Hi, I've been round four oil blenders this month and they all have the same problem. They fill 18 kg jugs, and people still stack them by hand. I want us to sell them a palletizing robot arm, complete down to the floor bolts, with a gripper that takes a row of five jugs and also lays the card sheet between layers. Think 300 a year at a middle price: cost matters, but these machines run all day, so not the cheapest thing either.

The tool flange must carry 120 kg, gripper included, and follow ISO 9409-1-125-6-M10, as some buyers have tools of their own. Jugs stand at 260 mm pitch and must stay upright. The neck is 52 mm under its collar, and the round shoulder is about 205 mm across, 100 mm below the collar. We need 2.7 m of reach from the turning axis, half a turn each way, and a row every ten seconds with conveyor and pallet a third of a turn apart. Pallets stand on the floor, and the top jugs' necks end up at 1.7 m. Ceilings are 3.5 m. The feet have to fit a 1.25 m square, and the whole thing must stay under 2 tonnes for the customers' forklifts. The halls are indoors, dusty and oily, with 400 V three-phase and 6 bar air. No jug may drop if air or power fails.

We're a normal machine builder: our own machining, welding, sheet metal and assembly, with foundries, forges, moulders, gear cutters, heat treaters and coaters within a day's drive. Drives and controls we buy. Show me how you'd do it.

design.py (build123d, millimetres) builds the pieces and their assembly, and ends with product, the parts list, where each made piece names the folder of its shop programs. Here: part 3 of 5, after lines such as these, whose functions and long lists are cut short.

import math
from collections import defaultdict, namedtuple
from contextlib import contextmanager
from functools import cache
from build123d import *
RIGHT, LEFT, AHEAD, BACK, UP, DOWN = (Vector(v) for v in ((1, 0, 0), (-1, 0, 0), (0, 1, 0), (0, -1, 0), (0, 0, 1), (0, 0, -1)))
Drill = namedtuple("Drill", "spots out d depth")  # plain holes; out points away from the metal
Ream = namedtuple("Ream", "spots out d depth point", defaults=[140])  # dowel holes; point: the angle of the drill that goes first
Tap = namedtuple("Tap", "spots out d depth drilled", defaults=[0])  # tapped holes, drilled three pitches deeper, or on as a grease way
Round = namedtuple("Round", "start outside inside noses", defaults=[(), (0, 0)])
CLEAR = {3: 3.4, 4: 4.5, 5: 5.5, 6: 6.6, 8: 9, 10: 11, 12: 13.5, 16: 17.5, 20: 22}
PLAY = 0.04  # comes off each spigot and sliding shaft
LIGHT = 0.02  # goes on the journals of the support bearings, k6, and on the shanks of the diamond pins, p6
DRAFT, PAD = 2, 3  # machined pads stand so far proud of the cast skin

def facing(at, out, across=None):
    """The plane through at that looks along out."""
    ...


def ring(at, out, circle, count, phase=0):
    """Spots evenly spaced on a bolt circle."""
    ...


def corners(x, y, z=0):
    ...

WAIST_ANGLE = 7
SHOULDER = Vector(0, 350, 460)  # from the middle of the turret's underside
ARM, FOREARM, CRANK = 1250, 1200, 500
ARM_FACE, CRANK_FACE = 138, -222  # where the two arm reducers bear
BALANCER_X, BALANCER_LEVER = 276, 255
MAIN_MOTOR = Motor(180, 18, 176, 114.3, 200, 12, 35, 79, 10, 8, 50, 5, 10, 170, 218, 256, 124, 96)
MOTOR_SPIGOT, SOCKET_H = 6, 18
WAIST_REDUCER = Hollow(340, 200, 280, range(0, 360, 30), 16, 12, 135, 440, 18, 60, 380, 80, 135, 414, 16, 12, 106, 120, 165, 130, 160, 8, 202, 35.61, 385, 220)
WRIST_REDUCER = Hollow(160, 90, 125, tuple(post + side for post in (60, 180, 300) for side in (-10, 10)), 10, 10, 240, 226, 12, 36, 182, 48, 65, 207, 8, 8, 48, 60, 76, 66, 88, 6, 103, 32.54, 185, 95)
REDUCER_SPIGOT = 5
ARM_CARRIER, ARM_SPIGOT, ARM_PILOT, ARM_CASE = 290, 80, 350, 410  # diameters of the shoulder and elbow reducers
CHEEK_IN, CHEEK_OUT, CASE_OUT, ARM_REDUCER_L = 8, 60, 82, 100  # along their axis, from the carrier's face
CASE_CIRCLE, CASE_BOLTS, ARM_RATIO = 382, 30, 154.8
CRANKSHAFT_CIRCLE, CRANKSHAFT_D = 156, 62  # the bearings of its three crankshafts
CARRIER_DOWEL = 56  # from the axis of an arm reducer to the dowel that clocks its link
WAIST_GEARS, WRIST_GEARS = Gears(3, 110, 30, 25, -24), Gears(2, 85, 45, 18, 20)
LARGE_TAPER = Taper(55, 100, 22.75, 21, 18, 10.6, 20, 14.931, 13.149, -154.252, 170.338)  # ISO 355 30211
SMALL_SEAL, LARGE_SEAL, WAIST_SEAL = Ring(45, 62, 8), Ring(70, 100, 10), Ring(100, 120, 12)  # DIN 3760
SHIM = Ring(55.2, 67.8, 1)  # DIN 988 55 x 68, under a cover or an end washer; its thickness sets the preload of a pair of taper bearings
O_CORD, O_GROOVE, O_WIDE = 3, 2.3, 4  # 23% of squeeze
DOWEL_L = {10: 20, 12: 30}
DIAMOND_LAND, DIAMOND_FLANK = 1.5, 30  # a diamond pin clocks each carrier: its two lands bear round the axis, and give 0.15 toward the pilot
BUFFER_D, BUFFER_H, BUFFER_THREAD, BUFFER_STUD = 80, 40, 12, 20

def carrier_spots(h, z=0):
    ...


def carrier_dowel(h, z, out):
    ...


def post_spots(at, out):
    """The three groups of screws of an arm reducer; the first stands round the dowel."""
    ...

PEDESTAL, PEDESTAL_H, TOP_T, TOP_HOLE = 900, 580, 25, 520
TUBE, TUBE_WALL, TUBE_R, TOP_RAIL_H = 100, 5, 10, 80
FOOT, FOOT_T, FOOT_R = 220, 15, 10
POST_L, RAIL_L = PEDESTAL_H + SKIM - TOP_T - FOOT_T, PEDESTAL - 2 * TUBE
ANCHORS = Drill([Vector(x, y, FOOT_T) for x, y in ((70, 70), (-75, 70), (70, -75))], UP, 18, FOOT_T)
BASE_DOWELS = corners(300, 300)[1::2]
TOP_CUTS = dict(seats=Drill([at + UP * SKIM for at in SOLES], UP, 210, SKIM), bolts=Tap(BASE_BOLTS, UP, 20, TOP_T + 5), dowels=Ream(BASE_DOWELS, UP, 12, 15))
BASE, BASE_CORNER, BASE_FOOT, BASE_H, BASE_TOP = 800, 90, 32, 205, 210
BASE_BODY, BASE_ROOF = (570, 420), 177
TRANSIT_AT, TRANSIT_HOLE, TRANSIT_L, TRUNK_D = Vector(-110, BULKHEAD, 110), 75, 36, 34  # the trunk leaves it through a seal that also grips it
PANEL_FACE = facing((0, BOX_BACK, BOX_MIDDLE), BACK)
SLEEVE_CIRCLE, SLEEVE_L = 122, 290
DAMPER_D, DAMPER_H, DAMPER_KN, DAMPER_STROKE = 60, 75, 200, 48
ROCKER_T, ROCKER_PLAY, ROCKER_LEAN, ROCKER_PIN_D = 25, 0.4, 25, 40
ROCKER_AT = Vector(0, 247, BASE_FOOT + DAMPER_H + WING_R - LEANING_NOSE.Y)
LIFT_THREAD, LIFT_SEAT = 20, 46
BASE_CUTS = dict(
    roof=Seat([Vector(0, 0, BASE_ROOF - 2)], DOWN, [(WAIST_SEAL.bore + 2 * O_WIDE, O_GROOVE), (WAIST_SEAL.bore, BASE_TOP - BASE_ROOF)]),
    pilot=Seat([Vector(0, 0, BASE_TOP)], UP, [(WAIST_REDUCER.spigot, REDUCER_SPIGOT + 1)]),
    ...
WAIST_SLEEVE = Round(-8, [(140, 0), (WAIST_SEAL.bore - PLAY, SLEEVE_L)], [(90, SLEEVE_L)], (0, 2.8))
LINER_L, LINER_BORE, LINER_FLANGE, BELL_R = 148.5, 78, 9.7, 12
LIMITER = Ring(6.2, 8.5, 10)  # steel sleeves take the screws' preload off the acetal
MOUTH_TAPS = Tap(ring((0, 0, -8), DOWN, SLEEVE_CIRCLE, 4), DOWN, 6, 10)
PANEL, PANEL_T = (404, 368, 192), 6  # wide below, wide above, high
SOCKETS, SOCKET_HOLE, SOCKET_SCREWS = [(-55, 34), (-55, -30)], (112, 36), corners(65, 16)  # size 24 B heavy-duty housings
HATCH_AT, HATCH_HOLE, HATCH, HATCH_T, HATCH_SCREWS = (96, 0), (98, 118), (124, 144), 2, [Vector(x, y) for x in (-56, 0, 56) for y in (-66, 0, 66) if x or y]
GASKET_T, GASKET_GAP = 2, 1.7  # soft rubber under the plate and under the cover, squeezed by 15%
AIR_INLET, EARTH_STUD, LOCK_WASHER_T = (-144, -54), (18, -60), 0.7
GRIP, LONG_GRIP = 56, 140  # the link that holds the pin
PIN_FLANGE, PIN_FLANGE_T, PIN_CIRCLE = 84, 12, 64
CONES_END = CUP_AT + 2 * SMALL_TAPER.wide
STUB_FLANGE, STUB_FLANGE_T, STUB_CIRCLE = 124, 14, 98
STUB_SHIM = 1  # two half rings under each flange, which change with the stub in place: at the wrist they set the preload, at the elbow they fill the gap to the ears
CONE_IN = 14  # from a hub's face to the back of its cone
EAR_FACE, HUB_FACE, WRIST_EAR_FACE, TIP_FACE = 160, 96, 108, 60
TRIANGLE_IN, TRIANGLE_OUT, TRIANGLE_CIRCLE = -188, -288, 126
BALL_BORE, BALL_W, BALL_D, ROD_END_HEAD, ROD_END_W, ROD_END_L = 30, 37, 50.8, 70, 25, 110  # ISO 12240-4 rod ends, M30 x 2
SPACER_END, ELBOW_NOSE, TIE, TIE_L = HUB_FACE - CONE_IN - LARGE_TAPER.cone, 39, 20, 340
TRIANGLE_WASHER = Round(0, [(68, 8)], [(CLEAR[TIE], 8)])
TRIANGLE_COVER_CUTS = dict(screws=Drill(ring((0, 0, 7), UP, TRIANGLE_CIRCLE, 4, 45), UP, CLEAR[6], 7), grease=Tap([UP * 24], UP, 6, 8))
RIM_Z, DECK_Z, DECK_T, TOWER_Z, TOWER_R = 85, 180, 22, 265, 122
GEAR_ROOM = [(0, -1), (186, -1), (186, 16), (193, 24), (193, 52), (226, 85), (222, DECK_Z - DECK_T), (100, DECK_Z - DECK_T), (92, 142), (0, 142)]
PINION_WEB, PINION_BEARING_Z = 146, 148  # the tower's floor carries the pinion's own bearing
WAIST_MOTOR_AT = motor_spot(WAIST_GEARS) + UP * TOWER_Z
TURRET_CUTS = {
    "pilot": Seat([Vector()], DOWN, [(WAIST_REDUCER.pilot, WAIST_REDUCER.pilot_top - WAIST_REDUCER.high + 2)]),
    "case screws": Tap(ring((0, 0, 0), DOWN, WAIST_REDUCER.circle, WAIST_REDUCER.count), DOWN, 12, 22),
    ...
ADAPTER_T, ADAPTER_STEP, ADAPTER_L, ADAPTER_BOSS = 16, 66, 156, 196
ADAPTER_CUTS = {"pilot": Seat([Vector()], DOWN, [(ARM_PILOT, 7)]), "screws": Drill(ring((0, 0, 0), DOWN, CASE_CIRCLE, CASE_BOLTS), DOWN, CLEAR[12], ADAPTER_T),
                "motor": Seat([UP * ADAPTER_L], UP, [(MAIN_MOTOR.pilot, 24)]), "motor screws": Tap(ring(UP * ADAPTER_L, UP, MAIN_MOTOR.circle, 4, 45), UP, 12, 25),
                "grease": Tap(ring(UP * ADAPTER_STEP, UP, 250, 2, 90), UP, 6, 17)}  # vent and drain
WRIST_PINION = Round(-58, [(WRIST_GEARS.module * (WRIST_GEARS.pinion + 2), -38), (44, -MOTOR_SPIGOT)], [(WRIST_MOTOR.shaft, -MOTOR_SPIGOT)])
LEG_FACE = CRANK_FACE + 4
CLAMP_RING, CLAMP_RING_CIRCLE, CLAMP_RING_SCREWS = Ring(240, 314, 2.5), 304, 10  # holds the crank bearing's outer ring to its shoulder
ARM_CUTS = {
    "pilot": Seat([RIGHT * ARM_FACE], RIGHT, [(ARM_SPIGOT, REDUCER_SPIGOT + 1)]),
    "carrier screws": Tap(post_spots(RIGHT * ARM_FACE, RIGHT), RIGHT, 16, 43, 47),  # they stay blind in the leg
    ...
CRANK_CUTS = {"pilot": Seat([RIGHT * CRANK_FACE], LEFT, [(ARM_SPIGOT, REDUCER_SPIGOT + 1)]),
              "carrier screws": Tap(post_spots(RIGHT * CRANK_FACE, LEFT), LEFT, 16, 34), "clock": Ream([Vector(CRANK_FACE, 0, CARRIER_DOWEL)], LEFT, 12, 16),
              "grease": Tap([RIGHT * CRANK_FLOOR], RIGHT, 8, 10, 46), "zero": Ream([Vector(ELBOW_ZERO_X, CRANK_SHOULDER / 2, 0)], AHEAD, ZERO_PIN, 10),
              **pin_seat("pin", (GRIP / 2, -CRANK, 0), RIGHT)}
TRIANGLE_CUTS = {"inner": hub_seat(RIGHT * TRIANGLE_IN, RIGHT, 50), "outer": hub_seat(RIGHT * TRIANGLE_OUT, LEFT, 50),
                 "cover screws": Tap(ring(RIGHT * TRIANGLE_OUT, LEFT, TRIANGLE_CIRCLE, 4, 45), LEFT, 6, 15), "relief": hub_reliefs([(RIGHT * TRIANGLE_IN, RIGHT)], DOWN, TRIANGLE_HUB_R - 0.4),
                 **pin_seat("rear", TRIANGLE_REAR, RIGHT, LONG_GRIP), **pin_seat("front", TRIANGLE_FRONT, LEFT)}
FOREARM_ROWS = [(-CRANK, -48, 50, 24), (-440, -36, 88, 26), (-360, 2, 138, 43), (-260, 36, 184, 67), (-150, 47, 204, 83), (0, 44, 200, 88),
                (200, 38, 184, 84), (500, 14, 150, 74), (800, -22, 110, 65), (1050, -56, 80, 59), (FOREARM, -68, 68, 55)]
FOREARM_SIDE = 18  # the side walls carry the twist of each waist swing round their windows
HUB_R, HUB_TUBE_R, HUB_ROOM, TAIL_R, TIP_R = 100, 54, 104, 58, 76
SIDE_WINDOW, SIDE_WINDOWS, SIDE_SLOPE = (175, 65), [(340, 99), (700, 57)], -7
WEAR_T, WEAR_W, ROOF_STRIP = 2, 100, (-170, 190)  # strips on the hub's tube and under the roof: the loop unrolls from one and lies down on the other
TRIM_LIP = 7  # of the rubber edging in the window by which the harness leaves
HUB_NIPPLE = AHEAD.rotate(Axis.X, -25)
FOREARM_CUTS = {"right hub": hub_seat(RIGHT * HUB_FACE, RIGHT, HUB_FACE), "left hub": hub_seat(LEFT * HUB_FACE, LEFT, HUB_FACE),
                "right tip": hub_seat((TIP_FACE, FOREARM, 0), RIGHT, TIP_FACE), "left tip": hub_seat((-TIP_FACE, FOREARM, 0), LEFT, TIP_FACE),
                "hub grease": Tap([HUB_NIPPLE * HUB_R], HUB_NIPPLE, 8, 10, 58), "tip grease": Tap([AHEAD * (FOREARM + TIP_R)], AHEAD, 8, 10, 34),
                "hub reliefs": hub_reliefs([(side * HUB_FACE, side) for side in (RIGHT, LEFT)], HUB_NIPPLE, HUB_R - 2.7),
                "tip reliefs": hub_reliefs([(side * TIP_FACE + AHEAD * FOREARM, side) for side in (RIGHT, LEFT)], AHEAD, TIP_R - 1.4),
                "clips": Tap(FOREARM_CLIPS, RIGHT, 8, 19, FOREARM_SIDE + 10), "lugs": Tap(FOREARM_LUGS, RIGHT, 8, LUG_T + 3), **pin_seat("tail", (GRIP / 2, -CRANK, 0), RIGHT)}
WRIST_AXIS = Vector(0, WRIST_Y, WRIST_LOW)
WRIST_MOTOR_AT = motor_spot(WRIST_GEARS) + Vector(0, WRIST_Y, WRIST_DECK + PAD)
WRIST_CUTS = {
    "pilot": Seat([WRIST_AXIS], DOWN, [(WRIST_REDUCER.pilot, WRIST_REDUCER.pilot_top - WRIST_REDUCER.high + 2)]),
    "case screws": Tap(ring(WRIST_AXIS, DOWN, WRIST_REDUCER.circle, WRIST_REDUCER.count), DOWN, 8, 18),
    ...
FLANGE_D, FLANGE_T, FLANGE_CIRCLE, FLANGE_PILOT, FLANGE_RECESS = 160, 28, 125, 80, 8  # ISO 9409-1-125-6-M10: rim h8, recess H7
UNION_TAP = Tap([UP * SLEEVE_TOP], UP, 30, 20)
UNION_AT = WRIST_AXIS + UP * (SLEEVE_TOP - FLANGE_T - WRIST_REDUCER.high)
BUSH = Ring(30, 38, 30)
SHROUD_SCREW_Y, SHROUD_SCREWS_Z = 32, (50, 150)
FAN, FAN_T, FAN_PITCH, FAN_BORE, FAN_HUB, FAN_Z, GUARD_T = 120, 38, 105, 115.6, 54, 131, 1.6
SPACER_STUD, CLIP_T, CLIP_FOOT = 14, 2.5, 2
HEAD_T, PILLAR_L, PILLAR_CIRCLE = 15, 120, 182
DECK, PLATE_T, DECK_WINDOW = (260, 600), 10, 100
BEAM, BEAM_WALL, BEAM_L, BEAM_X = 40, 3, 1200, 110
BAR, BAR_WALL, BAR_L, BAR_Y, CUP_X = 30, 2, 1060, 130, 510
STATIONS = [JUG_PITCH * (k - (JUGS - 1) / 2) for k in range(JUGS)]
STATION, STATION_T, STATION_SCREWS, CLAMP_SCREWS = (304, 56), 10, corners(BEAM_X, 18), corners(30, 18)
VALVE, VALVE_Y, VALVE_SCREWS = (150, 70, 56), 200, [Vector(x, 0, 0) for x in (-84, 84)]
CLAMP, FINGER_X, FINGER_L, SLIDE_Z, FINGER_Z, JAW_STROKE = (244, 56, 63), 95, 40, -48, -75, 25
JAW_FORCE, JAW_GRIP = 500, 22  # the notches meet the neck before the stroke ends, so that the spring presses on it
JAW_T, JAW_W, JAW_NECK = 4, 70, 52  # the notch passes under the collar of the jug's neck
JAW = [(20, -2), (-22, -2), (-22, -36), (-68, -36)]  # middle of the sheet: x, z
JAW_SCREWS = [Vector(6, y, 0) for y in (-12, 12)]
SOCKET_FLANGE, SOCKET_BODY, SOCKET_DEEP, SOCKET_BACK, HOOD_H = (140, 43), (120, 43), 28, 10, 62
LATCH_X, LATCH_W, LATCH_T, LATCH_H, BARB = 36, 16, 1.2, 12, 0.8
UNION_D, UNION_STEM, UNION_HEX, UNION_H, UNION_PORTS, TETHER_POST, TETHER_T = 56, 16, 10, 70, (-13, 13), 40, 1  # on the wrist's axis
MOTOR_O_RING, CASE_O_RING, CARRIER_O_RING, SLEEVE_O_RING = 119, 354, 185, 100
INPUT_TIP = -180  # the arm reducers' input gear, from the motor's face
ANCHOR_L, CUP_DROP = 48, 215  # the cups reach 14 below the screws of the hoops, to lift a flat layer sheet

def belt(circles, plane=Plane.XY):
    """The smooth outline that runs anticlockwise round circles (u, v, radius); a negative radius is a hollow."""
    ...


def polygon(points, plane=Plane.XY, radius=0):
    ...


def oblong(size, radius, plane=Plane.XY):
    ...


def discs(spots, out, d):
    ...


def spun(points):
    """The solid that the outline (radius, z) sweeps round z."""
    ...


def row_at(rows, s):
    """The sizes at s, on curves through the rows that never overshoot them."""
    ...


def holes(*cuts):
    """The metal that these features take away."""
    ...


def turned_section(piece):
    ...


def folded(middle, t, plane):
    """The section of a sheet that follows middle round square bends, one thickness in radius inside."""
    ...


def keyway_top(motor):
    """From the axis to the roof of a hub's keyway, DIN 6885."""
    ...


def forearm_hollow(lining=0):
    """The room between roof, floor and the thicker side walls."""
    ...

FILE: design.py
@cache
def make_neck_jaw():
    with BuildPart() as jaw:
        extrude(folded(JAW, JAW_T, Plane.XZ), JAW_W / 2, both=True)
        add(holes(Drill(JAW_SCREWS, UP, CLEAR[6], JAW_T), Drill([(JAW_GRIP - FINGER_X, 0, JAW[-1][1] + JAW_T)], UP, JAW_NECK, 2 * JAW_T)), mode=Mode.SUBTRACT)
    return jaw.part


# ================================================================ bought: fasteners
ON_FLOOR, HANGING = (Align.CENTER, Align.CENTER, Align.MIN), (Align.CENTER, Align.CENTER, Align.MAX)
HEADS = {3: (5.5, 2.5), 4: (7, 3), 5: (8.5, 4), 6: (10, 5), 8: (13, 6), 10: (16, 8), 12: (18, 10), 16: (24, 14), 20: (30, 17)}  # ISO 4762: head, key


def hexagon(flats, z=0):
    with BuildSketch(Plane.XY.offset(z)) as outline:
        RegularPolygon(flats / 2, 6, major_radius=False)
    return outline.sketch


@cache
def make_screw(d, length):
    head, key = HEADS[d]
    with BuildPart() as screw:
        revolve(polygon([(0, -length), (d / 2 - 0.6, -length), (d / 2, 0.6 - length), (d / 2, 0), (head / 2, 0), (head / 2, 0.9 * d), (head / 2 - 0.1 * d, d), (0, d)], Plane.XZ), Axis.Z)
        extrude(hexagon(key, d), -0.55 * d, mode=Mode.SUBTRACT)
    return screw.part


@cache
def make_fan_screw():
    with BuildPart() as screw:
        revolve(polygon([(0, -13), (1.5, -13), (2.75, -11), (2.75, 0), (5.4, 0), (5.4, 2.4), (3.5, 3.9), (0, 3.9)], Plane.XZ), Axis.Z)
        with Locations((0, 0, 3.9)), PolarLocations(0, 2, angular_range=180):
            Box(5.5, 1, 2.4, align=HANGING, mode=Mode.SUBTRACT)
    return screw.part


@cache
def make_nut(d, flats, high):
    with BuildPart() as nut:
        extrude(hexagon(flats), high)
        Cylinder(d / 2, high, align=ON_FLOOR, mode=Mode.SUBTRACT)
    return nut.part


@cache
def make_washer(bore, od, thick):
    return spun([(bore / 2, 0), (od / 2, 0), (od / 2, thick), (bore / 2, thick)])


@cache
def make_dowel(d, length):
    with BuildPart() as pin:
        Cylinder(d / 2, length, align=ON_FLOOR)
        chamfer(pin.edges().filter_by(GeomType.CIRCLE), d / 10)
    return pin.part


@cache
def make_diamond_pin(d, length):
    """A round shank to press in, and a sliding head that is relieved to two lands on y."""
    shank, waist = length / 2 - 1, DIAMOND_LAND / 2 + d / 2 * math.tan(math.radians(DIAMOND_FLANK))
    with BuildPart() as pin:
        revolve(turned_section(Round(0, [(d + LIGHT, shank), (d - PLAY, length)], noses=(0, 1))), Axis.Z)
        with BuildSketch(Plane.XY.offset(shank)), PolarLocations(0, 2):
            Polygon((DIAMOND_LAND / 2, d / 2), (waist, 0), (DIAMOND_LAND / 2, -d / 2), (d, -d / 2), (d, d / 2), align=None)
        extrude(amount=length - shank, mode=Mode.SUBTRACT)
    return pin.part


@cache
def make_floor_anchor():
    """Stud, washer and nut of a bonded anchor, as far as they stand above the floor."""
    with BuildPart() as anchor:
        Cylinder(8, ANCHOR_L, align=ON_FLOOR)
        extrude(discs([UP * FOOT_T], UP, 38), 3)
        extrude(hexagon(24, FOOT_T + 3), 15)
    return anchor.part


def key_plane(motor):
    return facing((motor.shaft / 2 - motor.key_seat, 0, -(motor.shaft_l + MOTOR_SPIGOT) / 2), RIGHT, UP)


@cache
def make_key(motor):
    with BuildPart() as key:
        with BuildSketch():
            SlotOverall(motor.key_l, motor.key)
        extrude(amount=motor.key_h)
    return key.part


# ================================================================ bought: bearings and seals
@cache
def make_taper_cup(b):
    slope = math.tan(math.radians(b.angle))
    with BuildPart() as cup:
        Cylinder(b.od / 2, b.cup, align=ON_FLOOR)
        fillet(cup.edges().filter_by(GeomType.CIRCLE).sort_by(Axis.Z)[0], 1)
        Cone(0.04 - b.apex * slope, 0.04 + (b.cup - b.apex) * slope, b.cup, align=ON_FLOOR, mode=Mode.SUBTRACT)
    return cup.part


@cache
def make_taper_cone(b):
    half = math.radians(b.angle - b.lean)  # the roller's own taper
    slope, long = math.tan(math.radians(b.lean) - half), 0.68 * b.cone
    low, high = b.wide - 0.87 * b.cone, b.wide - 0.19 * b.cone  # the raceway lies between two ribs
    r_low, r_high = (low - b.apex) * slope + 0.05, (high - b.apex) * slope + 0.05
    with BuildPart() as cone:
        with Locations(*[Rot(0, 0, 360 * k / b.count) * Pos(0, 0, b.apex) * Rot(0, b.lean, 0) * Pos(0, 0, b.reach) for k in range(b.count)]):
            Cone((b.reach - long / 2) * math.tan(half), (b.reach + long / 2) * math.tan(half), long)
        revolve(polygon([(b.bore / 2, b.wide - b.cone), (r_low + 0.12 * b.roller, b.wide - b.cone), (r_low + 0.12 * b.roller, low), (r_low, low), (r_high, high),
                         (r_high + 0.35 * b.roller, high), (r_high + 0.35 * b.roller, b.wide), (b.bore / 2, b.wide)], Plane.XZ), Axis.Z)
        chamfer([e for e in cone.edges().filter_by(GeomType.CIRCLE) if abs(e.radius - b.bore / 2) < 0.01], 0.5)
    return cone.part


def race(r, z, ball):
    with BuildPart() as row:
        with Locations((0, 0, z)):
            Torus(r, ball / 2)
    return row.part


@cache
def make_ball_outer(b):
    middle, wall = (b.bore + b.od) / 4, (b.od - b.bore) / 2
    with BuildPart() as outer:
        revolve(polygon([(middle + 0.2 * wall, 0), (b.od / 2, 0), (b.od / 2, b.wide), (middle + 0.2 * wall, b.wide)], Plane.XZ, 0.5), Axis.Z)
        add(race(middle, b.wide / 2, 0.6 * wall + 0.1), mode=Mode.SUBTRACT)
    return outer.part


@cache
def make_ball_inner(b):
    middle, wall = (b.bore + b.od) / 4, (b.od - b.bore) / 2
    with BuildPart() as inner:
        revolve(polygon([(b.bore / 2, 0), (middle - 0.2 * wall, 0), (middle - 0.2 * wall, b.wide), (b.bore / 2, b.wide)], Plane.XZ, 0.5), Axis.Z)
        add(race(middle, b.wide / 2, 0.6 * wall))
    return inner.part


@cache
def make_shaft_seal(s):
    r, h, w = s.bore / 2, (s.od - s.bore) / 2, s.wide
    case = [(0.93, 0), (1, 0.1), (1, 0.9), (0.93, 1), (0.76, 1), (0.72, 0.95), (0.72, 0.28)]
    lip = [(0.3, 0.28), (0.25, 0.42), (0.3, 0.56), (0.4, 0.66), (0.3, 0.76), (0.36, 0.84), (0.3, 0.95), (0.23, 0.95), (0, 0.72), (0.205, 0.28), (0.22, 0)]
    return spun([(r + a * h, b * w) for a, b in case] + [(r + a * w, b * w) for a, b in lip])


@cache
def make_o_ring(bore):
    return race((bore + O_CORD) / 2, 0, O_CORD)


def o_groove(bore, z):
    return spun([(bore / 2, z), (bore / 2 + O_WIDE, z), (bore / 2 + O_WIDE, z + O_GROOVE), (bore / 2, z + O_GROOVE)])


def make_rod_bush():
    return spun([(BUSH.bore / 2 + 0.04, -4), (23, -4), (23, 0), (BUSH.od / 2 + 0.03, 0), (BUSH.od / 2 + 0.03, BUSH.wide - 4), (BUSH.bore / 2 + 0.04, BUSH.wide - 4)])


def rod_end(shank):
    with BuildPart() as body:
        extrude(discs([(0, 0, 0)], RIGHT, ROD_END_HEAD), ROD_END_W / 2, both=True)
        fillet(body.edges().filter_by(GeomType.CIRCLE), 3.5)
        revolve(polygon(shank, Plane.XZ), Axis.Z)
        Sphere(BALL_D / 2 + 0.03, rotation=(0, 90, 0), mode=Mode.SUBTRACT)
    return body.part


def make_upper_rod_end():
    return rod_end([(0, -30), (17.4, -30), (16.8, -37), (15, -44), (15, 2 - ROD_END_L), (13.6, -ROD_END_L), (0, -ROD_END_L)])


def make_lower_rod_end():
    return rod_end([(0, -30), (20, -30), (20, -92), (25, -95), (25, -ROD_END_L), (15, -ROD_END_L), (15, -59), (0, -59)])


@cache
def make_rod_end_ball():
    with BuildPart() as ball:
        Sphere(BALL_D / 2, rotation=(0, 90, 0))
        Box(BALL_W, 2 * BALL_D, 2 * BALL_D, mode=Mode.INTERSECT)
        extrude(discs([(0, 0, 0)], RIGHT, BALL_BORE), BALL_W, both=True, mode=Mode.SUBTRACT)
    return ball.part


# ================================================================ bought: servo motors, with the flange's face on z = 0 and the sockets toward -y
def motor_section(motor, z):
    with BuildSketch(Plane.XY.offset(z)) as section:
        Rectangle(motor.body, motor.body)
        with Locations(*corners(motor.body / 2, motor.body / 2)):  # flutes over the flange screws
            RectangleRounded(0.38 * motor.body, 0.38 * motor.body, 0.09 * motor.body, mode=Mode.SUBTRACT)
    return section.sketch


def power_socket(motor):
    return Vector(0, -motor.body / 2 - SOCKET_H, (motor.stator_l + motor.brake_l) / 2)


def encoder_socket(motor):
    return Vector(0, -motor.cap / 2 - SOCKET_H, (motor.brake_l + motor.long) / 2)


SHROUD_TAPS = [Tap([way * (MAIN_MOTOR.body / 2) + Vector(0, SHROUD_SCREW_Y, z) for z in SHROUD_SCREWS_Z], way, 5, 10) for way in (RIGHT, LEFT)]


@cache
def make_motor_stator(motor):
    m, journal, iron = motor, motor.shaft / 2 + 4.03, motor.body / 2 - 12
    with BuildPart() as stator:
        with BuildSketch() as flange:
            Rectangle(m.side, m.side)
            chamfer(flange.vertices(), 0.1 * m.side)
            with PolarLocations(m.circle / 2, 4, 45):
                Circle(CLEAR[m.bolt] / 2, mode=Mode.SUBTRACT)
        extrude(amount=m.flange)
        extrude(motor_section(m, m.flange), m.stator_l - m.flange)
        revolve(turned_section(Round(1 - MOTOR_SPIGOT, [(m.pilot - PLAY, 2)])), Axis.Z)
        revolve(polygon([(0, -MOTOR_SPIGOT), (journal, -MOTOR_SPIGOT), (journal, 22), (iron, 22), (iron, 26), (m.rotor_d / 2 + 4, 26), (m.rotor_d / 2 + 1, 40),  # bearing, winding heads, air gap
                         (m.rotor_d / 2 + 1, m.stator_l - 32), (m.rotor_d / 2 + 4, m.stator_l - 18), (iron, m.stator_l - 18), (iron, m.stator_l - 14), (journal, m.stator_l - 14),
                         (journal, m.stator_l), (0, m.stator_l)], Plane.XZ), Axis.Z, mode=Mode.SUBTRACT)
        add([o_groove(MOTOR_O_RING, 0), *(holes(*SHROUD_TAPS) if m == MAIN_MOTOR else [])], mode=Mode.SUBTRACT)
    return stator.part


def shaft_tap(motor):
    return Tap([DOWN * motor.shaft_l], DOWN, motor.end_screw, 24)


@cache
def make_motor_rotor(motor):
    m, journal = motor, motor.shaft + 8
    with BuildPart() as rotor:  # shaft, magnets, brake disc and encoder disc
        revolve(turned_section(Round(-m.shaft_l, [(m.shaft, -MOTOR_SPIGOT), (journal, 40), (m.rotor_d, m.stator_l - 32), (journal, m.stator_l + 6), (m.rotor_d + 14, m.stator_l + 12),
                                                  (16, m.brake_l + 10), (44, m.brake_l + 12)])), Axis.Z)
        add([key_plane(m).location * make_key(m), *holes(shaft_tap(m))], mode=Mode.SUBTRACT)
    return rotor.part


@cache
def make_motor_brake(motor):
    m, room = motor, motor.rotor_d / 2 + 10
    with BuildPart() as brake:
        extrude(motor_section(m, m.stator_l), m.brake_l - m.stator_l)
        extrude(discs([power_socket(m)], AHEAD, 27), SOCKET_H)
        extrude(oblong((34, 34), 4, facing(power_socket(m) + AHEAD * SOCKET_H, BACK)), 4)
        revolve(polygon([(0, 0), (m.shaft / 2 + 7, 0), (m.shaft / 2 + 7, 5.7), (room, 5.7), (room, 12.3), (11, 12.3), (11, m.brake_l - m.stator_l), (0, m.brake_l - m.stator_l)],
                        Plane((0, 0, m.stator_l), RIGHT, BACK)), Axis.Z, mode=Mode.SUBTRACT)
    return brake.part


@cache
def make_motor_encoder(motor):
    m = motor
    with BuildPart() as encoder:
        extrude(discs([UP * m.brake_l], UP, m.cap), m.long - m.brake_l)
        fillet(encoder.edges().sort_by(Axis.Z)[-1], 6)
        extrude(discs([encoder_socket(m)], AHEAD, 16), SOCKET_H + 4)
        extrude(discs([UP * m.brake_l], UP, 50), 14, mode=Mode.SUBTRACT)
    return encoder.part


# ================================================================ bought: cycloidal reducers, with the carrier's face on z = 0
def main_bearings(r, levels, play=0):
    """The outline of a carrier's two angular bearings, upward."""
    return [p for z in levels for p in ((r + 1 * bool(play), z - 5 - play), (r + 4 + play, z - 2), (r + 4 + play, z + 2), (r + 1 * bool(play), z + 5 + play))]


def case_holes(h):
    return Drill(ring(UP * h.low, DOWN, h.circle, h.count), DOWN, CLEAR[h.bolt], h.high - h.low)


def carrier_taps(h):
    return Tap(carrier_spots(h), DOWN, h.out_bolt, 2 * h.out_bolt)


def input_taps(h):
    return Tap(ring(UP * h.gear_z, UP, h.gear_circle, 6), UP, h.gear_bolt, 1.5 * h.gear_bolt)


@cache
def make_hollow_case(h):
    r = h.carrier / 2
    with BuildPart() as case:
        revolve(polygon([(r + 1, h.low), *main_bearings(r, (h.low + 8, h.top - 10), 0.05), (r + 1, h.top), (h.pilot / 2 - 5, h.top), (h.pilot / 2 - 5, h.pilot_top),
                         ((h.pilot - PLAY) / 2, h.pilot_top - 1), ((h.pilot - PLAY) / 2, h.high), (h.case / 2, h.high), (h.case / 2, h.low)], Plane.XZ), Axis.Z)
        add([o_groove(h.case_ring, h.high - O_GROOVE), *holes(case_holes(h))], mode=Mode.SUBTRACT)
    return case.part


@cache
def make_hollow_carrier(h):
    r, way, spigot = h.carrier / 2, h.journal / 2, (h.spigot - PLAY) / 2
    with BuildPart() as carrier:
        revolve(polygon([(way + 1, -REDUCER_SPIGOT), (spigot - 1, -REDUCER_SPIGOT), (spigot, 1 - REDUCER_SPIGOT), (spigot, 0), (r, 0), *main_bearings(r, (h.low + 8, h.top - 10)), (r, h.top),
                         (way + 1, h.top), *main_bearings(way, (h.low + 16, h.top - 12), 0.05)[::-1]], Plane.XZ), Axis.Z)
        add([o_groove(h.carrier_ring, 0), *holes(carrier_taps(h), carrier_dowel(h, 0, DOWN))], mode=Mode.SUBTRACT)
    return carrier.part


@cache
def make_hollow_input(h, bearing):
    r, seat, flange, under = h.journal / 2, (bearing.bore + LIGHT) / 2, h.gear_circle / 2 + h.gear_bolt + 2, h.gear_z - 1.5 * h.gear_bolt
    with BuildPart() as shaft:
        revolve(polygon([(h.bore / 2, h.low + 6), (r, h.low + 6), *main_bearings(r, (h.low + 16, h.top - 12)), (r, under), (flange, under), (flange, h.gear_z), ((h.gear_pilot - PLAY) / 2, h.gear_z),
                         ((h.gear_pilot - PLAY) / 2, h.bearing_z), (seat, h.bearing_z), (seat, h.bearing_z + bearing.wide - 1), (seat - 1, h.bearing_z + bearing.wide), (h.bore / 2, h.bearing_z + bearing.wide)], Plane.XZ), Axis.Z)
        add(holes(input_taps(h)), mode=Mode.SUBTRACT)
    return shaft.part


@cache
def make_arm_case():
    r, pilot = ARM_CARRIER / 2, (ARM_PILOT - PLAY) / 2
    with BuildPart() as case:
        revolve(polygon([(r + 1, CHEEK_IN), *main_bearings(r, (22, 84), 0.05), (r + 1, ARM_REDUCER_L), (160, ARM_REDUCER_L), (160, CASE_OUT + 6), (pilot - 1, CASE_OUT + 6), (pilot, CASE_OUT + 5), (pilot, CASE_OUT),
                         (ARM_CASE / 2, CASE_OUT), (ARM_CASE / 2, CHEEK_OUT), (pilot, CHEEK_OUT), (pilot, CHEEK_IN + 1), (pilot - 1, CHEEK_IN)], Plane.XZ), Axis.Z)
        add([o_groove(CASE_O_RING, CASE_OUT - O_GROOVE), *holes(Drill(ring(UP * CASE_OUT, UP, CASE_CIRCLE, CASE_BOLTS), UP, CLEAR[12], CASE_OUT - CHEEK_OUT))], mode=Mode.SUBTRACT)
    return case.part


@cache
def make_arm_carrier():
    r, spigot = ARM_CARRIER / 2, (ARM_SPIGOT - PLAY) / 2
    with BuildPart() as carrier:
        revolve(polygon([(12, -REDUCER_SPIGOT), (spigot - 1, -REDUCER_SPIGOT), (spigot, 1 - REDUCER_SPIGOT), (spigot, 0), (r, 0), *main_bearings(r, (22, 84)), (r, ARM_REDUCER_L), (23, ARM_REDUCER_L), (21, 96), (21, 52), (12, 52)], Plane.XZ), Axis.Z)
        add([o_groove(CARRIER_O_RING, 0), *holes(Drill(post_spots(UP * ARM_REDUCER_L, UP), UP, CLEAR[16], ARM_REDUCER_L), Ream([AHEAD * CARRIER_DOWEL], DOWN, 12, 16))], mode=Mode.SUBTRACT)
        add(holes(Drill(ring(UP * ARM_REDUCER_L, UP, CRANKSHAFT_CIRCLE, 3, 30), UP, CRANKSHAFT_D, 3)), mode=Mode.SUBTRACT)
    return carrier.part


@cache
def make_arm_input():
    m = MAIN_MOTOR
    with BuildPart() as gear:
        revolve(turned_section(Round(INPUT_TIP, [(40, -100), (58, -MOTOR_SPIGOT)], [(18, INPUT_TIP + 18), (CLEAR[10], -m.shaft_l - 2), (m.shaft, -MOTOR_SPIGOT)])), Axis.Z)
        Box(keyway_top(m), m.key, m.shaft_l, align=(Align.MIN, Align.CENTER, Align.MAX), mode=Mode.SUBTRACT)
    return gear.part


# ================================================================ bought: fans, fittings and gripper units
@cache
def make_fan_frame():
    with BuildPart() as frame:
        with BuildSketch(Plane.XY, Plane.XY.offset(FAN_T - 5)):
            RectangleRounded(FAN, FAN, 6.3)
            with Locations(*corners(FAN_PITCH / 2, FAN_PITCH / 2)):
                Circle(4.3 / 2, mode=Mode.SUBTRACT)
        extrude(amount=5)
        Cylinder(FAN / 2 - 0.2, FAN_T, align=ON_FLOOR)
        Cylinder(FAN_BORE / 2, FAN_T, align=ON_FLOOR, mode=Mode.SUBTRACT)
        Cylinder(FAN_HUB / 2, 4.5, align=ON_FLOOR)
        with PolarLocations(0, 2, angular_range=180):
            Box(FAN_BORE + 2, 4.6, 4.5, align=ON_FLOOR)
    return frame.part


@cache
def make_fan_rotor():
    with BuildPart() as rotor:
        extrude(discs([UP * 4.5], UP, FAN_HUB - 1), FAN_T - 5.5)
        with PolarLocations(39, 7), Locations(Pos(0, 0, 21) * Rot(50, 0, 0)):
            Box(32, 32, 1.6)
    return rotor.part


@cache
def make_fan_guard():
    with BuildPart() as guard:
        with BuildSketch():
            for r in range(58, 10, -8):
                Circle(r)
                Circle(r - 2, mode=Mode.SUBTRACT)
            with PolarLocations(0, 2, 45, 180):
                Rectangle(FAN_PITCH * math.sqrt(2), 7)
            with Locations(*corners(FAN_PITCH / 2, FAN_PITCH / 2)):
                Circle(6)
                Circle(3, mode=Mode.SUBTRACT)
        extrude(amount=GUARD_T)
    return guard.part


def latches(section):
    """One section at each of a connector's four spring latches."""
    with BuildPart() as latch:
        extrude(polygon(section, Plane.YZ), LATCH_W / 2, both=True)
    return [Rot(0, 0, turn) * Pos(x, 0) * latch.part for turn in (0, 180) for x in (-LATCH_X, LATCH_X)]


@cache
def make_panel_socket():
    with BuildPart() as socket:
        extrude(oblong(SOCKET_FLANGE, 4), 4)
        extrude(oblong(SOCKET_BODY, 5), SOCKET_DEEP)
        extrude(oblong((SOCKET_HOLE[0] - 2, SOCKET_HOLE[1] - 2), 3), -SOCKET_BACK)
        side, hook = SOCKET_BODY[1] / 2, SOCKET_DEEP + LATCH_H
        out = side + BARB + 0.1
        add(latches([(side - 1, 5), (out + LATCH_T, 5), (out + LATCH_T, hook + 6), (out + 0.4, hook + 6), (side + 0.1, hook), (out, hook), (out, 9), (side - 1, 9)]))
        add(holes(Drill(SOCKET_SCREWS, DOWN, CLEAR[4], 4)), mode=Mode.SUBTRACT)
        extrude(oblong((104, 30), 3, Plane.XY.offset(SOCKET_DEEP)), -12, mode=Mode.SUBTRACT)
    return socket.part


HOOD_GLAND = Vector(-SOCKET_BODY[0] / 2 - 22, 0, 32)


@cache
def make_plug_hood():
    with BuildPart() as hood:
        extrude(oblong(SOCKET_BODY, 8), HOOD_H)
        fillet(hood.edges().group_by(Axis.Z)[-1], 7)
        extrude(oblong((104, 30), 3), -11)
        extrude(discs([HOOD_GLAND], RIGHT, 34), 26)
        side = SOCKET_BODY[1] / 2
        add(latches([(side - 1, LATCH_H - 6), (side + BARB, LATCH_H - 3), (side + BARB, LATCH_H), (side - 1, LATCH_H)]))
    return hood.part


def make_air_regulator():
    with BuildPart() as unit:  # bulkhead stem, filter bowl, knob and gauge
        Cylinder(6, 20, align=HANGING)
        extrude(hexagon(19), 8)
        Cylinder(7, 26, align=ON_FLOOR)
        extrude(discs([(0, 0, 19)], LEFT, 11), 60)
        with Locations((-70, 0, 26)):
            Box(42, 42, 42)
        extrude(discs([(-70, -44, 26)], AHEAD, 34), 120)
        extrude(discs([(-70, 92, 12)], UP, 52), 28)
    return unit.part


@cache
def make_grease_nipple(d):
    with BuildPart() as nipple:
        revolve(polygon([(0, -5.5), (d / 2, -5.5), (d / 2, 3), (3, 3.2), (2.45, 4.4), (2.45, 5.8), (3.25, 6.8), (3.25, 7.9), (1.6, 10.5), (0, 10.5)], Plane.XZ), Axis.Z)
        extrude(hexagon(d + 1), 3)
    return nipple.part


@cache
def make_stop_buffer(high=BUFFER_H):
    return spun([(0, -BUFFER_STUD), (BUFFER_THREAD / 2, -BUFFER_STUD), (BUFFER_THREAD / 2, 0), (BUFFER_D / 2, 0), (BUFFER_D / 2, high - 3), (BUFFER_D / 2 - 3, high), (0, high)])


@cache
def make_stop_damper():
    r = DAMPER_D / 2  # a tube that folds between two plates
    return spun([(0, -BUFFER_STUD), (BUFFER_THREAD / 2, -BUFFER_STUD), (BUFFER_THREAD / 2, 0), (r, 0), (r, 4), (r - 3, 4), (r - 3, DAMPER_H - 8), (r, DAMPER_H - 8), (r, DAMPER_H), (0, DAMPER_H)])


@cache
def make_relief_valve(d):
    with BuildPart() as valve:
        revolve(polygon([(0, -5.5), (d / 2, -5.5), (d / 2, 7), (d / 2 - 1, 8), (0, 8)], Plane.XZ), Axis.Z)
        extrude(hexagon(d + 2), 4)
    return valve.part


@cache
def make_thread_plug():
    with BuildPart() as plug:
        revolve(turned_section(Round(-10, [(LIFT_THREAD, 0), (26, 3)])), Axis.Z)
        extrude(hexagon(8, 3), -6, mode=Mode.SUBTRACT)
    return plug.part

def make_transit_seal():
    r, bore = TRANSIT_HOLE / 2 + 2.8, TRUNK_D / 2
    return spun([(bore, -TRANSIT_L), (r - 5, -TRANSIT_L), (r, 10 - TRANSIT_L), (r, 0), (r + 4, 0), (r + 4, 4), (bore, 4)])


def make_hub_strip():
    return make_washer(2 * HUB_TUBE_R, 2 * (HUB_TUBE_R + WEAR_T), WEAR_W).split(Plane.YZ.offset(HUB_TUBE_R - 6), Keep.BOTTOM)


def make_roof_strip():
    with BuildPart() as strip:
        with Locations((0, sum(ROOF_STRIP) / 2, HUB_R + 20)):
            Box(WEAR_W, ROOF_STRIP[1] - ROOF_STRIP[0], HUB_R, align=ON_FLOOR)
        add(forearm_hollow(), mode=Mode.INTERSECT)
        add(forearm_hollow(WEAR_T), mode=Mode.SUBTRACT)
    return strip.part


def forearm_side(y):
    return Vector(row_at(FOREARM_ROWS, y)[-1], y, SIDE_WINDOWS[-1][1])


def make_window_trim():
    def outline(wider, z):
        return oblong([s + 2 * (wider - drawn_in) for s in SIDE_WINDOW], SIDE_WINDOW[1] / 2 - 1 + wider - drawn_in, Plane.XY.offset(z))

    drawn_in = (forearm_side(SIDE_WINDOWS[-1][0]).X - FOREARM_SIDE / 2) * math.tan(math.radians(DRAFT))
    with BuildPart() as trim:
        extrude(outline(0, 0), -FOREARM_SIDE)
        for z in (0, -FOREARM_SIDE - WEAR_T):
            extrude(outline(TRIM_LIP, z), WEAR_T)
        extrude(outline(-WEAR_T, 0), 2 * FOREARM_SIDE, both=True, mode=Mode.SUBTRACT)
    return trim.part


def make_union_rotor():
    with BuildPart() as rotor:
        revolve(turned_section(Round(-UNION_STEM, [(UNION_TAP.d, 1), (24, 20), (36, UNION_H - 10)])), Axis.Z)
        extrude(hexagon(36), UNION_HEX)
    return rotor.part


def make_union_stator():
    post = WRIST_CUTS["tether"].spots[0] + UP * TETHER_POST - UNION_AT
    with BuildPart() as stator:
        extrude(belt([(0, 0, 22), (post.X, post.Y, 10)], Plane.XY.offset(post.Z)), TETHER_T)  # a spring-steel tether keeps it from turning
        revolve(turned_section(Round(UNION_HEX + 1, [(UNION_D, UNION_H)])), Axis.Z)
        extrude(discs([(0, y, UNION_H) for y in UNION_PORTS], UP, 12), 10)
        revolve(turned_section(Round(0, [(24.1, 19.9), (36.1, UNION_H - 9.9)])), Axis.Z, mode=Mode.SUBTRACT)
        add(holes(Drill([post], DOWN, CLEAR[8], TETHER_T)), mode=Mode.SUBTRACT)
    return stator.part


def clip_eye(d):
    return Vector(0, d / 2 + 10, d / 2 + CLIP_T)


@cache
def make_cable_clip(d):
    eye = clip_eye(d)
    with BuildPart() as clip:  # the bundle runs along x
        extrude(discs([eye], RIGHT, 2 * eye.Z), 9, both=True)
        with Locations((0, (eye.Y - 8) / 2)):
            Box(17, eye.Y + 10, CLIP_FOOT, align=ON_FLOOR)
        add(holes(Drill([eye + RIGHT * 10], RIGHT, d, 20), Drill([(0, 0, 0)], DOWN, 8.4, CLIP_FOOT)), mode=Mode.SUBTRACT)
    return clip.part


@cache
def make_spacer(length):
    with BuildPart() as spacer:
        extrude(hexagon(14), length)
        Cylinder(4, SPACER_STUD, align=HANGING)
        extrude(discs([UP * length], DOWN, 8), SPACER_STUD + 4, mode=Mode.SUBTRACT)
    return spacer.part


CLAMP_TAPS = Tap(CLAMP_SCREWS, UP, 6, 12)
FINGER_TAPS = Tap([p + UP * FINGER_Z for p in JAW_SCREWS], DOWN, 6, 10)
CLAMP_PORT = Vector(0, CLAMP[1] / 2 + 12, -12)


@cache
def make_clamp_body():
    with BuildPart() as body:
        Box(*CLAMP, align=HANGING)
        chamfer(body.edges().filter_by(Axis.X), 2)
        with PolarLocations(FINGER_X - JAW_STROKE / 2, 2), Locations((0, 0, SLIDE_Z)):  # a T-guide for each finger
            Box(FINGER_L + JAW_STROKE, 40.1, 16.1, mode=Mode.SUBTRACT)
            Box(FINGER_L + JAW_STROKE, 32.2, 16, align=HANGING, mode=Mode.SUBTRACT)
        with Locations((0, 0, SLIDE_Z)):
            Box(2 * FINGER_X, 18, 11, mode=Mode.SUBTRACT)
        extrude(discs([CLAMP_PORT], BACK, 12), 13)
        add(holes(CLAMP_TAPS), mode=Mode.SUBTRACT)
    return body.part


@cache
def make_clamp_finger():
    with BuildPart() as finger:
        with Locations((0, 0, SLIDE_Z)):
            Box(FINGER_L, 40, 16)
            Box(FINGER_L, 32, 16, align=HANGING)
        with Locations((0, 0, FINGER_Z)):
            Box(FINGER_L, 44, -FINGER_Z - CLAMP[2] - 0.5, align=ON_FLOOR)
        with Locations((-60, 4.5, SLIDE_Z)):  # its rack
            Box(100, 8, 10)
        add(holes(FINGER_TAPS), mode=Mode.SUBTRACT)
    return finger.part


@cache
def make_suction_cup():
    with BuildPart() as cup:  # a bellows cup on a sprung stem
        revolve(polygon([(2, BAR + 34), (6, BAR + 34), (6, -6), (8, -6), (8, 34 - CUP_DROP), (13, 32 - CUP_DROP), (13, 24 - CUP_DROP), (24, 17 - CUP_DROP), (14, 10 - CUP_DROP), (26, -CUP_DROP),
                         (23, -CUP_DROP), (10, 9 - CUP_DROP), (2, 24 - CUP_DROP)], Plane.XZ), Axis.Z)
        with BuildSketch():
            RegularPolygon(9.5, 6, major_radius=False)
            Circle(3, mode=Mode.SUBTRACT)
        extrude(amount=-7)
    return cup.part


VALVE_OUTLETS = [Vector(x, 0, VALVE[2] + 10) for x in range(-64, 65, 16)]
VALVE_INLETS = [Vector(x, -VALVE[1] / 2 - 10, 36) for x in (-14, 14)]


def make_valve_terminal():
    with BuildPart() as valve:
        Box(*VALVE, align=ON_FLOOR)
        chamfer(valve.edges().group_by(Axis.Z)[-1], 3)
        Box(VALVE[0] + 36, 30, 6, align=ON_FLOOR)
        extrude(discs(VALVE_OUTLETS, DOWN, 12), 10)
        extrude(discs(VALVE_INLETS, AHEAD, 14), 10)
        add(holes(Drill(VALVE_SCREWS, DOWN, CLEAR[6], 6)), mode=Mode.SUBTRACT)
    return valve.part


# ================================================================ where every copy goes, in the order of assembly
BASE_AT = Pos(0, 0, PEDESTAL_H)
TURRET_AT = Pos(0, 0, PEDESTAL_H + BASE_TOP + WAIST_REDUCER.high) * Rot(0, 0, WAIST_ANGLE)
SHOULDER_AT = TURRET_AT * Pos(SHOULDER)
ELBOW_AT = SHOULDER_AT * Pos(0, 0, ARM)
WRIST_AT = ELBOW_AT * Pos(0, FOREARM, 0)
TOOL_AT = WRIST_AT * Pos(WRIST_AXIS + DOWN * (WRIST_REDUCER.high + FLANGE_T))
DECK_AT = TOOL_AT * Pos(0, 0, -HEAD_T - PILLAR_L)
BALANCER_AT = ELBOW_AT * Pos(BALANCER_X, 0, 0)
PANEL_AT = BASE_AT * PANEL_FACE.offset(GASKET_GAP).location
HATCH_PLACE = PANEL_AT * Pos(*HATCH_AT, PANEL_T + GASKET_GAP)
MOTORS_AT = {"waist": TURRET_AT * Pos(WAIST_MOTOR_AT) * Rot(0, 0, 180),
             "shoulder": SHOULDER_AT * facing(RIGHT * (ARM_FACE + CASE_OUT + ADAPTER_L), RIGHT).location,
             "elbow": SHOULDER_AT * facing(RIGHT * (CRANK_FACE - CASE_OUT - ADAPTER_L), LEFT, BACK).location,
             "wrist": WRIST_AT * Pos(WRIST_MOTOR_AT) * Rot(0, 0, 90)}
CLAMPS_AT = [DECK_AT * Pos(0, y, -PLATE_T - BEAM - STATION_T) * Rot(0, 0, 180 * (y > VALVE_Y + 100)) for y in STATIONS]

PLACES, BODIES, JOINS, ORDER = defaultdict(list), defaultdict(list, ground=[]), [], []
BENCHES, CLIPS = [ORDER], {}


def point(frame, *at):
    return [round(v, 3) for v in (frame * Pos(Vector(*at))).position]


def heading(frame, way):
    return [round(v, 6) for v in (frame * Pos(Vector(way).normalized())).position - frame.position]


def on(frame, at, out, across=None):
    """The place at a point of a frame whose z looks along out."""
    return frame * facing(at, out, across).location


def fit(piece, body, *places, way=UP, travel=60, join=None, together=False, path=None, in_place=None):
    """One step: copies of a piece come to their places from way, in the first one's own frame, or along a path."""
    copies = [f"{piece}-{len(PLACES[piece]) + k + 1}" for k in range(len(places))]
    PLACES[piece] += places
    BODIES[body] += copies
    JOINS.extend([copy, *join] for copy in copies if join)
    if together:
        BENCHES[-1][-1]["put"] += copies
    elif in_place:
        BENCHES[-1].append({"put": copies, "in_place": in_place})
    elif path:
        BENCHES[-1].append({"put": copies, "path": path})
    else:
        BENCHES[-1].append({"put": list(copies), **({"from": heading(places[0], way), "travel": travel} if BENCHES[-1] else {})})
    return copies[0]


def screws(body, frame, cut, grip, length, d=None):
    """Socket screws, class 12.9 and set with thread locker, through grip of other metal into the holes of a feature."""
    return fit(f"Screw M{d or cut.d}x{length}", body, *[on(frame, Vector(at) + cut.out * grip, cut.out) for at in cut.spots], travel=length + 5)


@contextmanager
def bench(name, frame, way, travel):
    """A unit that is built aside and then comes in from way."""
    BENCHES.append([])
    yield
    steps = BENCHES.pop()
    BENCHES[-1] += [{"group": name, "steps": steps}, {"put": ["@" + name], "from": heading(frame, way), "travel": travel}]


def weld_pedestal():
    sides, middle = [Rot(0, 0, 90 * k) for k in range(4)], (PEDESTAL - TUBE) / 2
    fit("Foot plate", "ground", *[side * Pos(PEDESTAL / 2, PEDESTAL / 2) for side in sides])
    fit("Post", "ground", *[side * Pos(middle, middle, FOOT_T + POST_L / 2) for side in sides])
    for rail, z in (("Bottom rail", FOOT_T + TUBE / 2 + 5), ("Top rail", FOOT_T + POST_L - TOP_RAIL_H / 2)):
        for k, side in enumerate(sides):
            copy = fit(rail, "ground", side * Pos(0, middle, z), way=AHEAD, travel=120)
            JOINS.extend([copy, f"Post-{n % 4 + 1}", "weld"] for n in (k, k + 1))  # MAG fillets
    fit("Top plate", "ground", BASE_AT)
    JOINS.extend([f"Post-{k}", other, "weld"] for k in range(1, 5) for other in (f"Foot plate-{k}", "Top plate-1"))
    JOINS.extend([f"Top rail-{k}", "Top plate-1", "weld"] for k in range(1, 5))
    fit("Floor anchor", "ground", *[foot * Pos(at.X, at.Y) for foot in PLACES["Foot plate"] for at in ANCHORS.spots])
    fit("Dowel 12x30", "ground", BASE_AT * Pos(BASE_DOWELS[1] + DOWN * 14), join=("Top plate-1", "press"))
    fit_diamond_pin("ground", "Top plate-1", BASE_AT, TOP_CUTS["dowels"])
    fit("Base", "ground", BASE_AT)
    fit("Washer M20", "ground", *[BASE_AT * Pos(at) for at in BASE_CUTS["bolts"].spots])
    screws("ground", BASE_AT, TOP_CUTS["bolts"], BASE_FOOT + 1, 55)
    plug_lifts("ground", BASE_AT, BASE_CUTS["lifts"])


def fit_buffers(body, frame, *cuts, piece="Stop buffer"):
    for cut in cuts:
        fit(piece, body, *[on(frame, at, cut.out) for at in cut.spots], travel=BUFFER_STUD + 5)


def fit_diamond_pin(body, host, frame, cut):
    """Its relieved sides look toward the frame's axis and away from it, so that only the pilot, or the round dowel across that axis, places the piece."""
    long, at = DOWEL_L[cut.d], cut.spots[0]
    fit(f"Diamond pin {cut.d}x{long}", body, on(frame, at - cut.out * (long / 2), cut.out, at - cut.out * at.dot(cut.out)), travel=20, join=(host, "press"))


def fit_nipple(body, frame, cut):
    fit("Grease nipple" + " M8" * (cut.d == 8), body, on(frame, cut.spots[0], cut.out), travel=15)


def fit_reliefs(body, frame, *cuts):
    for cut in cuts:
        fit(f"Relief valve M{cut.d}", body, *[on(frame, at, cut.out) for at in cut.spots], travel=15)


def plug_lifts(body, frame, *cuts):
    for cut in cuts:
        fit("Thread plug", body, *[on(frame, at, cut.out) for at in cut.spots], travel=15)


def build_waist_stop():
    seat = BASE_CUTS["rocker"]
    fit("Stop damper", "ground", *[BASE_AT * Pos(at) for at in BASE_CUTS["stops"].spots], travel=BUFFER_STUD + 5)
    fit("Stop rocker", "rocker", on(BASE_AT, ROCKER_AT + BACK * (ROCKER_T / 2), AHEAD, LEFT) * Rot(0, 0, ROCKER_LEAN), way=AHEAD.rotate(Axis.Z, -ROCKER_LEAN), travel=100)
    fit("Rocker pin", "ground", on(BASE_AT, seat.spots[0] + BACK * seat.steps[0][1], AHEAD), travel=115, join=("Base-1", "press"))


def fit_ball_bearing(name, place, outer, inner, way=UP):
    """outer and inner: the body and the copy that each ring is pressed to."""
    fit(f"{name} outer", outer[0], place, way=way, join=(outer[1], "press"))
    fit(f"{name} inner", inner[0], place, join=(inner[1], "press"), together=True)


def fit_hollow_reducer(axis, h, gears, frame, housing, casting, output, clocking=0):
    """On the bench the input takes its centre gear, and its bearing is pressed on against an anvil that stands in the carrier's bore.

    The casting is warmed to 80 C, which opens its seat past the outer ring: the whole slides in, and no force passes the balls.
    """
    name, gear = axis.capitalize(), frame * Rot(0, 0, gears.angle)
    with bench(f"{axis} reducer", frame, DOWN, h.bearing_z + 20):
        fit(f"{name} reducer case", housing, frame)
        fit(f"{name} reducer carrier", output, frame * Rot(0, 0, clocking), together=True)
        fit(f"{name} reducer input", f"{axis} gear", gear, together=True)
        fit(f"{name} case O-ring", housing, frame * Pos(0, 0, h.high - O_GROOVE / 2), travel=h.bearing_z)
        fit(f"{name} carrier O-ring", output, frame * Pos(0, 0, O_GROOVE / 2), way=DOWN)
        fit(f"{name} gear", f"{axis} gear", gear * Pos(0, 0, h.gear_z))
        screws(f"{axis} gear", gear, input_taps(h), gears.wide, 35 if h == WAIST_REDUCER else 25)
        fit_ball_bearing(f"{name} bearing", frame * Pos(0, 0, h.bearing_z), (housing, casting), (f"{axis} gear", f"{name} reducer input-1"))
    screws(housing, frame, case_holes(h), 0, 5 * h.bolt, h.bolt)


def fit_motor(axis, size, m, housing, gears=None):
    """The motor takes its key and pinion on the bench, and is then pushed into mesh."""
    at, rotor = MOTORS_AT[axis], f"{axis} rotor"
    shaft = Pos(at.position) * Rot(0, 0, WAIST_ANGLE + gears.angle + 180 + 180 / gears.pinion) if gears else at
    with bench(f"{axis} motor", at, UP, 200):
        fit(f"{size} motor stator", housing, at)
        fit(f"{size} motor rotor", rotor, shaft, together=True)
        fit(f"{size} motor brake", housing, at, together=True)
        fit(f"{size} motor encoder", housing, at, together=True)
        fit("Motor O-ring", housing, at * Pos(0, 0, O_GROOVE / 2), way=DOWN, travel=100)
        fit(f"{size} motor key", rotor, shaft * key_plane(m).location, travel=12)
        if axis == "waist":
            with bench("waist pinion", at, DOWN, 90):
                bearing = at * Pos(0, 0, PINION_BEARING_Z - TOWER_Z)
                fit("Waist pinion", rotor, shaft)
                fit("Pinion bearing inner", rotor, bearing, travel=120, join=("Waist pinion-1", "press"))
                fit("Pinion bearing outer", housing, bearing, together=True)  # it floats in its seat, as the motor's bearings locate the shaft
            fit("End washer", rotor, on(shaft, DOWN * (m.shaft_l + 1), DOWN), travel=95)
            screws(rotor, shaft, shaft_tap(m), 7, 25)
        elif axis == "wrist":
            fit("Wrist pinion", rotor, shaft, way=DOWN)
            fit("Large washer M8", rotor, on(shaft, UP * WRIST_PINION.start, DOWN))
            screws(rotor, shaft, shaft_tap(m), 5, 25)
        else:
            fit("Arm reducer input", rotor, shaft, way=DOWN, travel=90)
            screws(rotor, shaft, shaft_tap(m), -INPUT_TIP - 18 - m.shaft_l, 100)
    screws(housing, at, Tap(ring((0, 0, 0), UP, m.circle, 4, 45), UP, m.bolt, 0), m.flange, 40 if m == MAIN_MOTOR else 30)


def fit_grease_ports(body, frame, cut):
    fit_nipple(body, frame, cut)
    screws(body, frame, cut._replace(spots=cut.spots[1:]), 0, 10)  # the vent's plug


def fit_earth_screw(frame, cut):
    """The lead's ring lies between the washer and the head."""
    place = on(frame, cut.spots[0], cut.out)
    fit("Earth lock washer", "ground", place)
    fit("Earth screw", "ground", place * Pos(0, 0, LOCK_WASHER_T + 1))


def build_waist():
    bearing_z = GEAR_ROOM[-1][1]
    fit_diamond_pin("ground", "Base-1", BASE_AT, BASE_CUTS["clock"])
    with bench("turret", TURRET_AT, UP, 100):
        fit("Turret", "turret", TURRET_AT)
        fit("Waist seal", "turret", on(TURRET_AT, UP * (bearing_z + 19 + WAIST_SEAL.wide), DOWN), travel=190, join=("Turret-1", "press"))
        fit_hollow_reducer("waist", WAIST_REDUCER, WAIST_GEARS, TURRET_AT * Pos(0, 0, -WAIST_REDUCER.high), "turret", "Turret-1", "ground", -WAIST_ANGLE)
    roof = BASE_AT * Pos(0, 0, BASE_ROOF - 2)
    screws("ground", roof, carrier_taps(WAIST_REDUCER), 0, 60)
    with bench("waist sleeve", roof, DOWN, SLEEVE_L + 20):
        fit("Waist sleeve", "ground", roof)
        fit("Sleeve O-ring", "ground", roof * Pos(0, 0, O_GROOVE / 2), travel=SLEEVE_L + 10)
    screws("ground", BASE_AT, BASE_CUTS["sleeve"], 8, 20)
    fit_earth_screw(BASE_AT, BASE_CUTS["earth"])
    fit("Sleeve liner", "ground", roof * Pos(0, 0, SLEEVE_L), travel=LINER_L + 10, join=("Waist sleeve-1", "press"))
    fit("Sleeve mouth", "ground", on(roof, UP * WAIST_SLEEVE.start, DOWN), travel=LINER_L + 10)
    fit("Limiter sleeve", "ground", *[on(roof, at, DOWN) for at in MOUTH_TAPS.spots], travel=LINER_FLANGE + 5, join=("Sleeve mouth-1", "press"))
    screws("ground", roof, MOUTH_TAPS, LIMITER.wide, 16)
    screws("ground", BASE_AT, BASE_CUTS["drain"], 0, 12)
    fit_motor("waist", "Main", MAIN_MOTOR, "turret", WAIST_GEARS)
    fit_grease_ports("turret", TURRET_AT, TURRET_CUTS["grease"])
    fit_buffers("turret", TURRET_AT, *(TURRET_CUTS[name] for name in ("front stops", "back stop", "crank stop")))
    fit_buffers("turret", TURRET_AT, TURRET_CUTS["low stop"], piece="Thin stop buffer")
    plug_lifts("turret", TURRET_AT, TURRET_CUTS["right lifts"], TURRET_CUTS["left lifts"])


def fit_pin(piece, body, frame, cuts, name, grip=GRIP):
    """Gives the place of the rod's side of the link that holds the pin."""
    place = on(frame, cuts[name].spots[0], cuts[name].out)
    copy = fit(piece, body, place, travel=grip + CONES_END + 5)
    screws(body, frame, cuts[name + " screws"], PIN_FLANGE_T, 30)
    return body, copy, on(place, DOWN * grip, DOWN)


def build_shoulder():
    with bench("lower arm", SHOULDER_AT, UP, 500):
        fit("Lower arm", "lower arm", SHOULDER_AT)
        screws("lower arm", SHOULDER_AT, ARM_CUTS["mounts"], 0, 20)  # they plug the threads for a user's brackets
        fit_buffers("lower arm", SHOULDER_AT, ARM_CUTS["back stop"], ARM_CUTS["front stop"])
        fit("Crank", "crank", SHOULDER_AT, path=[[62 * v for v in heading(SHOULDER_AT, RIGHT)], [0, 0, -320]])
        for link, cut, deep in (("crank", CRANK_CUTS["grease"], 215), ("lower arm", ARM_CUTS["grease"], 20)):  # reached between the hub and the right leg
            fit("Grease nipple M8", link, on(SHOULDER_AT, cut.spots[0], cut.out), path=[[deep * v for v in heading(SHOULDER_AT, cut.out)], [0, 0, -200]])
        fit_ball_bearing("Crank bearing", on(SHOULDER_AT, RIGHT * LEG_FACE, RIGHT), ("lower arm", "Lower arm-1"), ("crank", "Crank-1"), DOWN)
        fit("Clamp ring", "lower arm", on(SHOULDER_AT, RIGHT * LEG_FACE, LEFT))
        screws("lower arm", SHOULDER_AT, ARM_CUTS["ring screws"], CLAMP_RING.wide, 16)
        crank_pin = fit_pin("Link pin", "crank", SHOULDER_AT, CRANK_CUTS, "pin")
    for axis, link, cuts, side in (("shoulder", "lower arm", ARM_CUTS, "right"), ("elbow", "crank", CRANK_CUTS, "left")):
        adapter = MOTORS_AT[axis] * Pos(0, 0, -ADAPTER_L)
        reducer = adapter * Pos(0, 0, -CASE_OUT)
        fit_diamond_pin(link, link.capitalize() + "-1", SHOULDER_AT, cuts["clock"])
        with bench(f"{axis} reducer", reducer, UP, 120):
            fit("Arm reducer case", "turret", reducer)
            fit("Arm reducer carrier", link, reducer, together=True)
            fit("Carrier O-ring", link, reducer * Pos(0, 0, O_GROOVE / 2), way=DOWN)
        screws(link, SHOULDER_AT, cuts["carrier screws"], ARM_REDUCER_L, 140 if link == "lower arm" else 130)  # at 110 kN each they hold 21,700 N m by friction
        fit("Case O-ring", "turret", adapter * Pos(0, 0, -O_GROOVE / 2))
        fit("Motor adapter", "turret", adapter)
        screws("turret", TURRET_AT, TURRET_CUTS[side + " screws"], CASE_OUT - CHEEK_OUT + ADAPTER_T, 60)
        screws("turret", adapter, ADAPTER_CUTS["grease"], 0, 10)
        fit_motor(axis, "Main", MAIN_MOTOR, "turret")
    return crank_pin


def fit_hub_bearing(body, hub, frame, seat, shaft, sealed=True):
    face = on(frame, seat.spots[0], seat.out)
    cup = face * Pos(0, 0, -CONE_IN - LARGE_TAPER.wide)
    fit("Large cup", body, cup, join=(hub, "press"))
    fit("Large cone", shaft, cup, together=True)
    if sealed:
        fit("Large seal", body, on(face, (0, 0, 0), DOWN), way=DOWN, join=(hub, "press"))


def fit_stubs(pieces, body, frame, cuts):
    for piece, side in zip(pieces, ("right", "left")):
        ear = on(frame, cuts[side].spots[0], cuts[side].out)
        fit("Stub shim", body, ear, ear * Rot(0, 0, 180))
        fit(piece, body, ear * Pos(0, 0, STUB_SHIM), travel=120)
        screws(body, frame, cuts[side + " screws"], STUB_SHIM + STUB_FLANGE_T, 35)


def build_elbow():
    with bench("forearm", ELBOW_AT, UP, 220):
        fit("Forearm", "forearm", ELBOW_AT)
        fit("Hub wear strip", "forearm", on(ELBOW_AT, LEFT * (WEAR_W / 2), RIGHT, HUB_NIPPLE), join=("Forearm-1", "glue"), in_place="wound")
        fit("Roof wear strip", "forearm", ELBOW_AT, join=("Forearm-1", "glue"), in_place="threaded")  # through the hub's slot
        middle, onward = (forearm_side(SIDE_WINDOWS[-1][0] + y) for y in (0, 1))
        fit("Window trim", "forearm", on(ELBOW_AT, middle, (onward - middle).cross(UP), onward - middle) * Rot(0, 0, SIDE_SLOPE), join=("Forearm-1", "glue"), in_place="wound")
        for seat, shaft in (("right hub", "lower arm"), ("left hub", "lower arm"), ("right tip", "wrist"), ("left tip", "wrist")):
            fit_hub_bearing("forearm", "Forearm-1", ELBOW_AT, FOREARM_CUTS[seat], shaft)
            if seat == "right hub":
                fit("Elbow spacer", shaft, on(ELBOW_AT, (0, 0, 0), LEFT), travel=2 * HUB_FACE)
        fit_reliefs("forearm", ELBOW_AT, FOREARM_CUTS["hub reliefs"], FOREARM_CUTS["tip reliefs"])
        for name in ("hub grease", "tip grease"):
            fit_nipple("forearm", ELBOW_AT, FOREARM_CUTS[name])
        tail_pin = fit_pin("Link pin", "forearm", ELBOW_AT, FOREARM_CUTS, "tail")
    fit_stubs(("Balancer stub", "Triangle stub"), "lower arm", SHOULDER_AT, ARM_CUTS)
    with bench("triangle", ELBOW_AT, LEFT, 120):
        fit("Elbow triangle", "triangle", ELBOW_AT)
        fit_hub_bearing("triangle", "Elbow triangle-1", ELBOW_AT, TRIANGLE_CUTS["inner"], "lower arm")
        fit_reliefs("triangle", ELBOW_AT, TRIANGLE_CUTS["relief"])
        rear_pin = fit_pin("Long link pin", "triangle", ELBOW_AT, TRIANGLE_CUTS, "rear", LONG_GRIP)
    fit_hub_bearing("triangle", "Elbow triangle-1", ELBOW_AT, TRIANGLE_CUTS["outer"], "lower arm", sealed=False)
    fit("Shim ring", "lower arm", on(ELBOW_AT, RIGHT * (TRIANGLE_OUT + CONE_IN), LEFT))
    fit("Triangle washer", "lower arm", on(ELBOW_AT, RIGHT * (TRIANGLE_OUT + CONE_IN - SHIM.wide), LEFT))
    fit("Tie screw", "lower arm", PLACES["Triangle washer"][0] * Pos(0, 0, TRIANGLE_WASHER.outside[0][1]), travel=TIE_L + 5)
    fit("Triangle cover", "triangle", on(ELBOW_AT, RIGHT * TRIANGLE_OUT, LEFT))
    screws("triangle", ELBOW_AT, TRIANGLE_CUTS["cover screws"], 7, 20)
    fit_nipple("triangle", PLACES["Triangle cover"][0], TRIANGLE_COVER_CUTS["grease"])
    return tail_pin, rear_pin
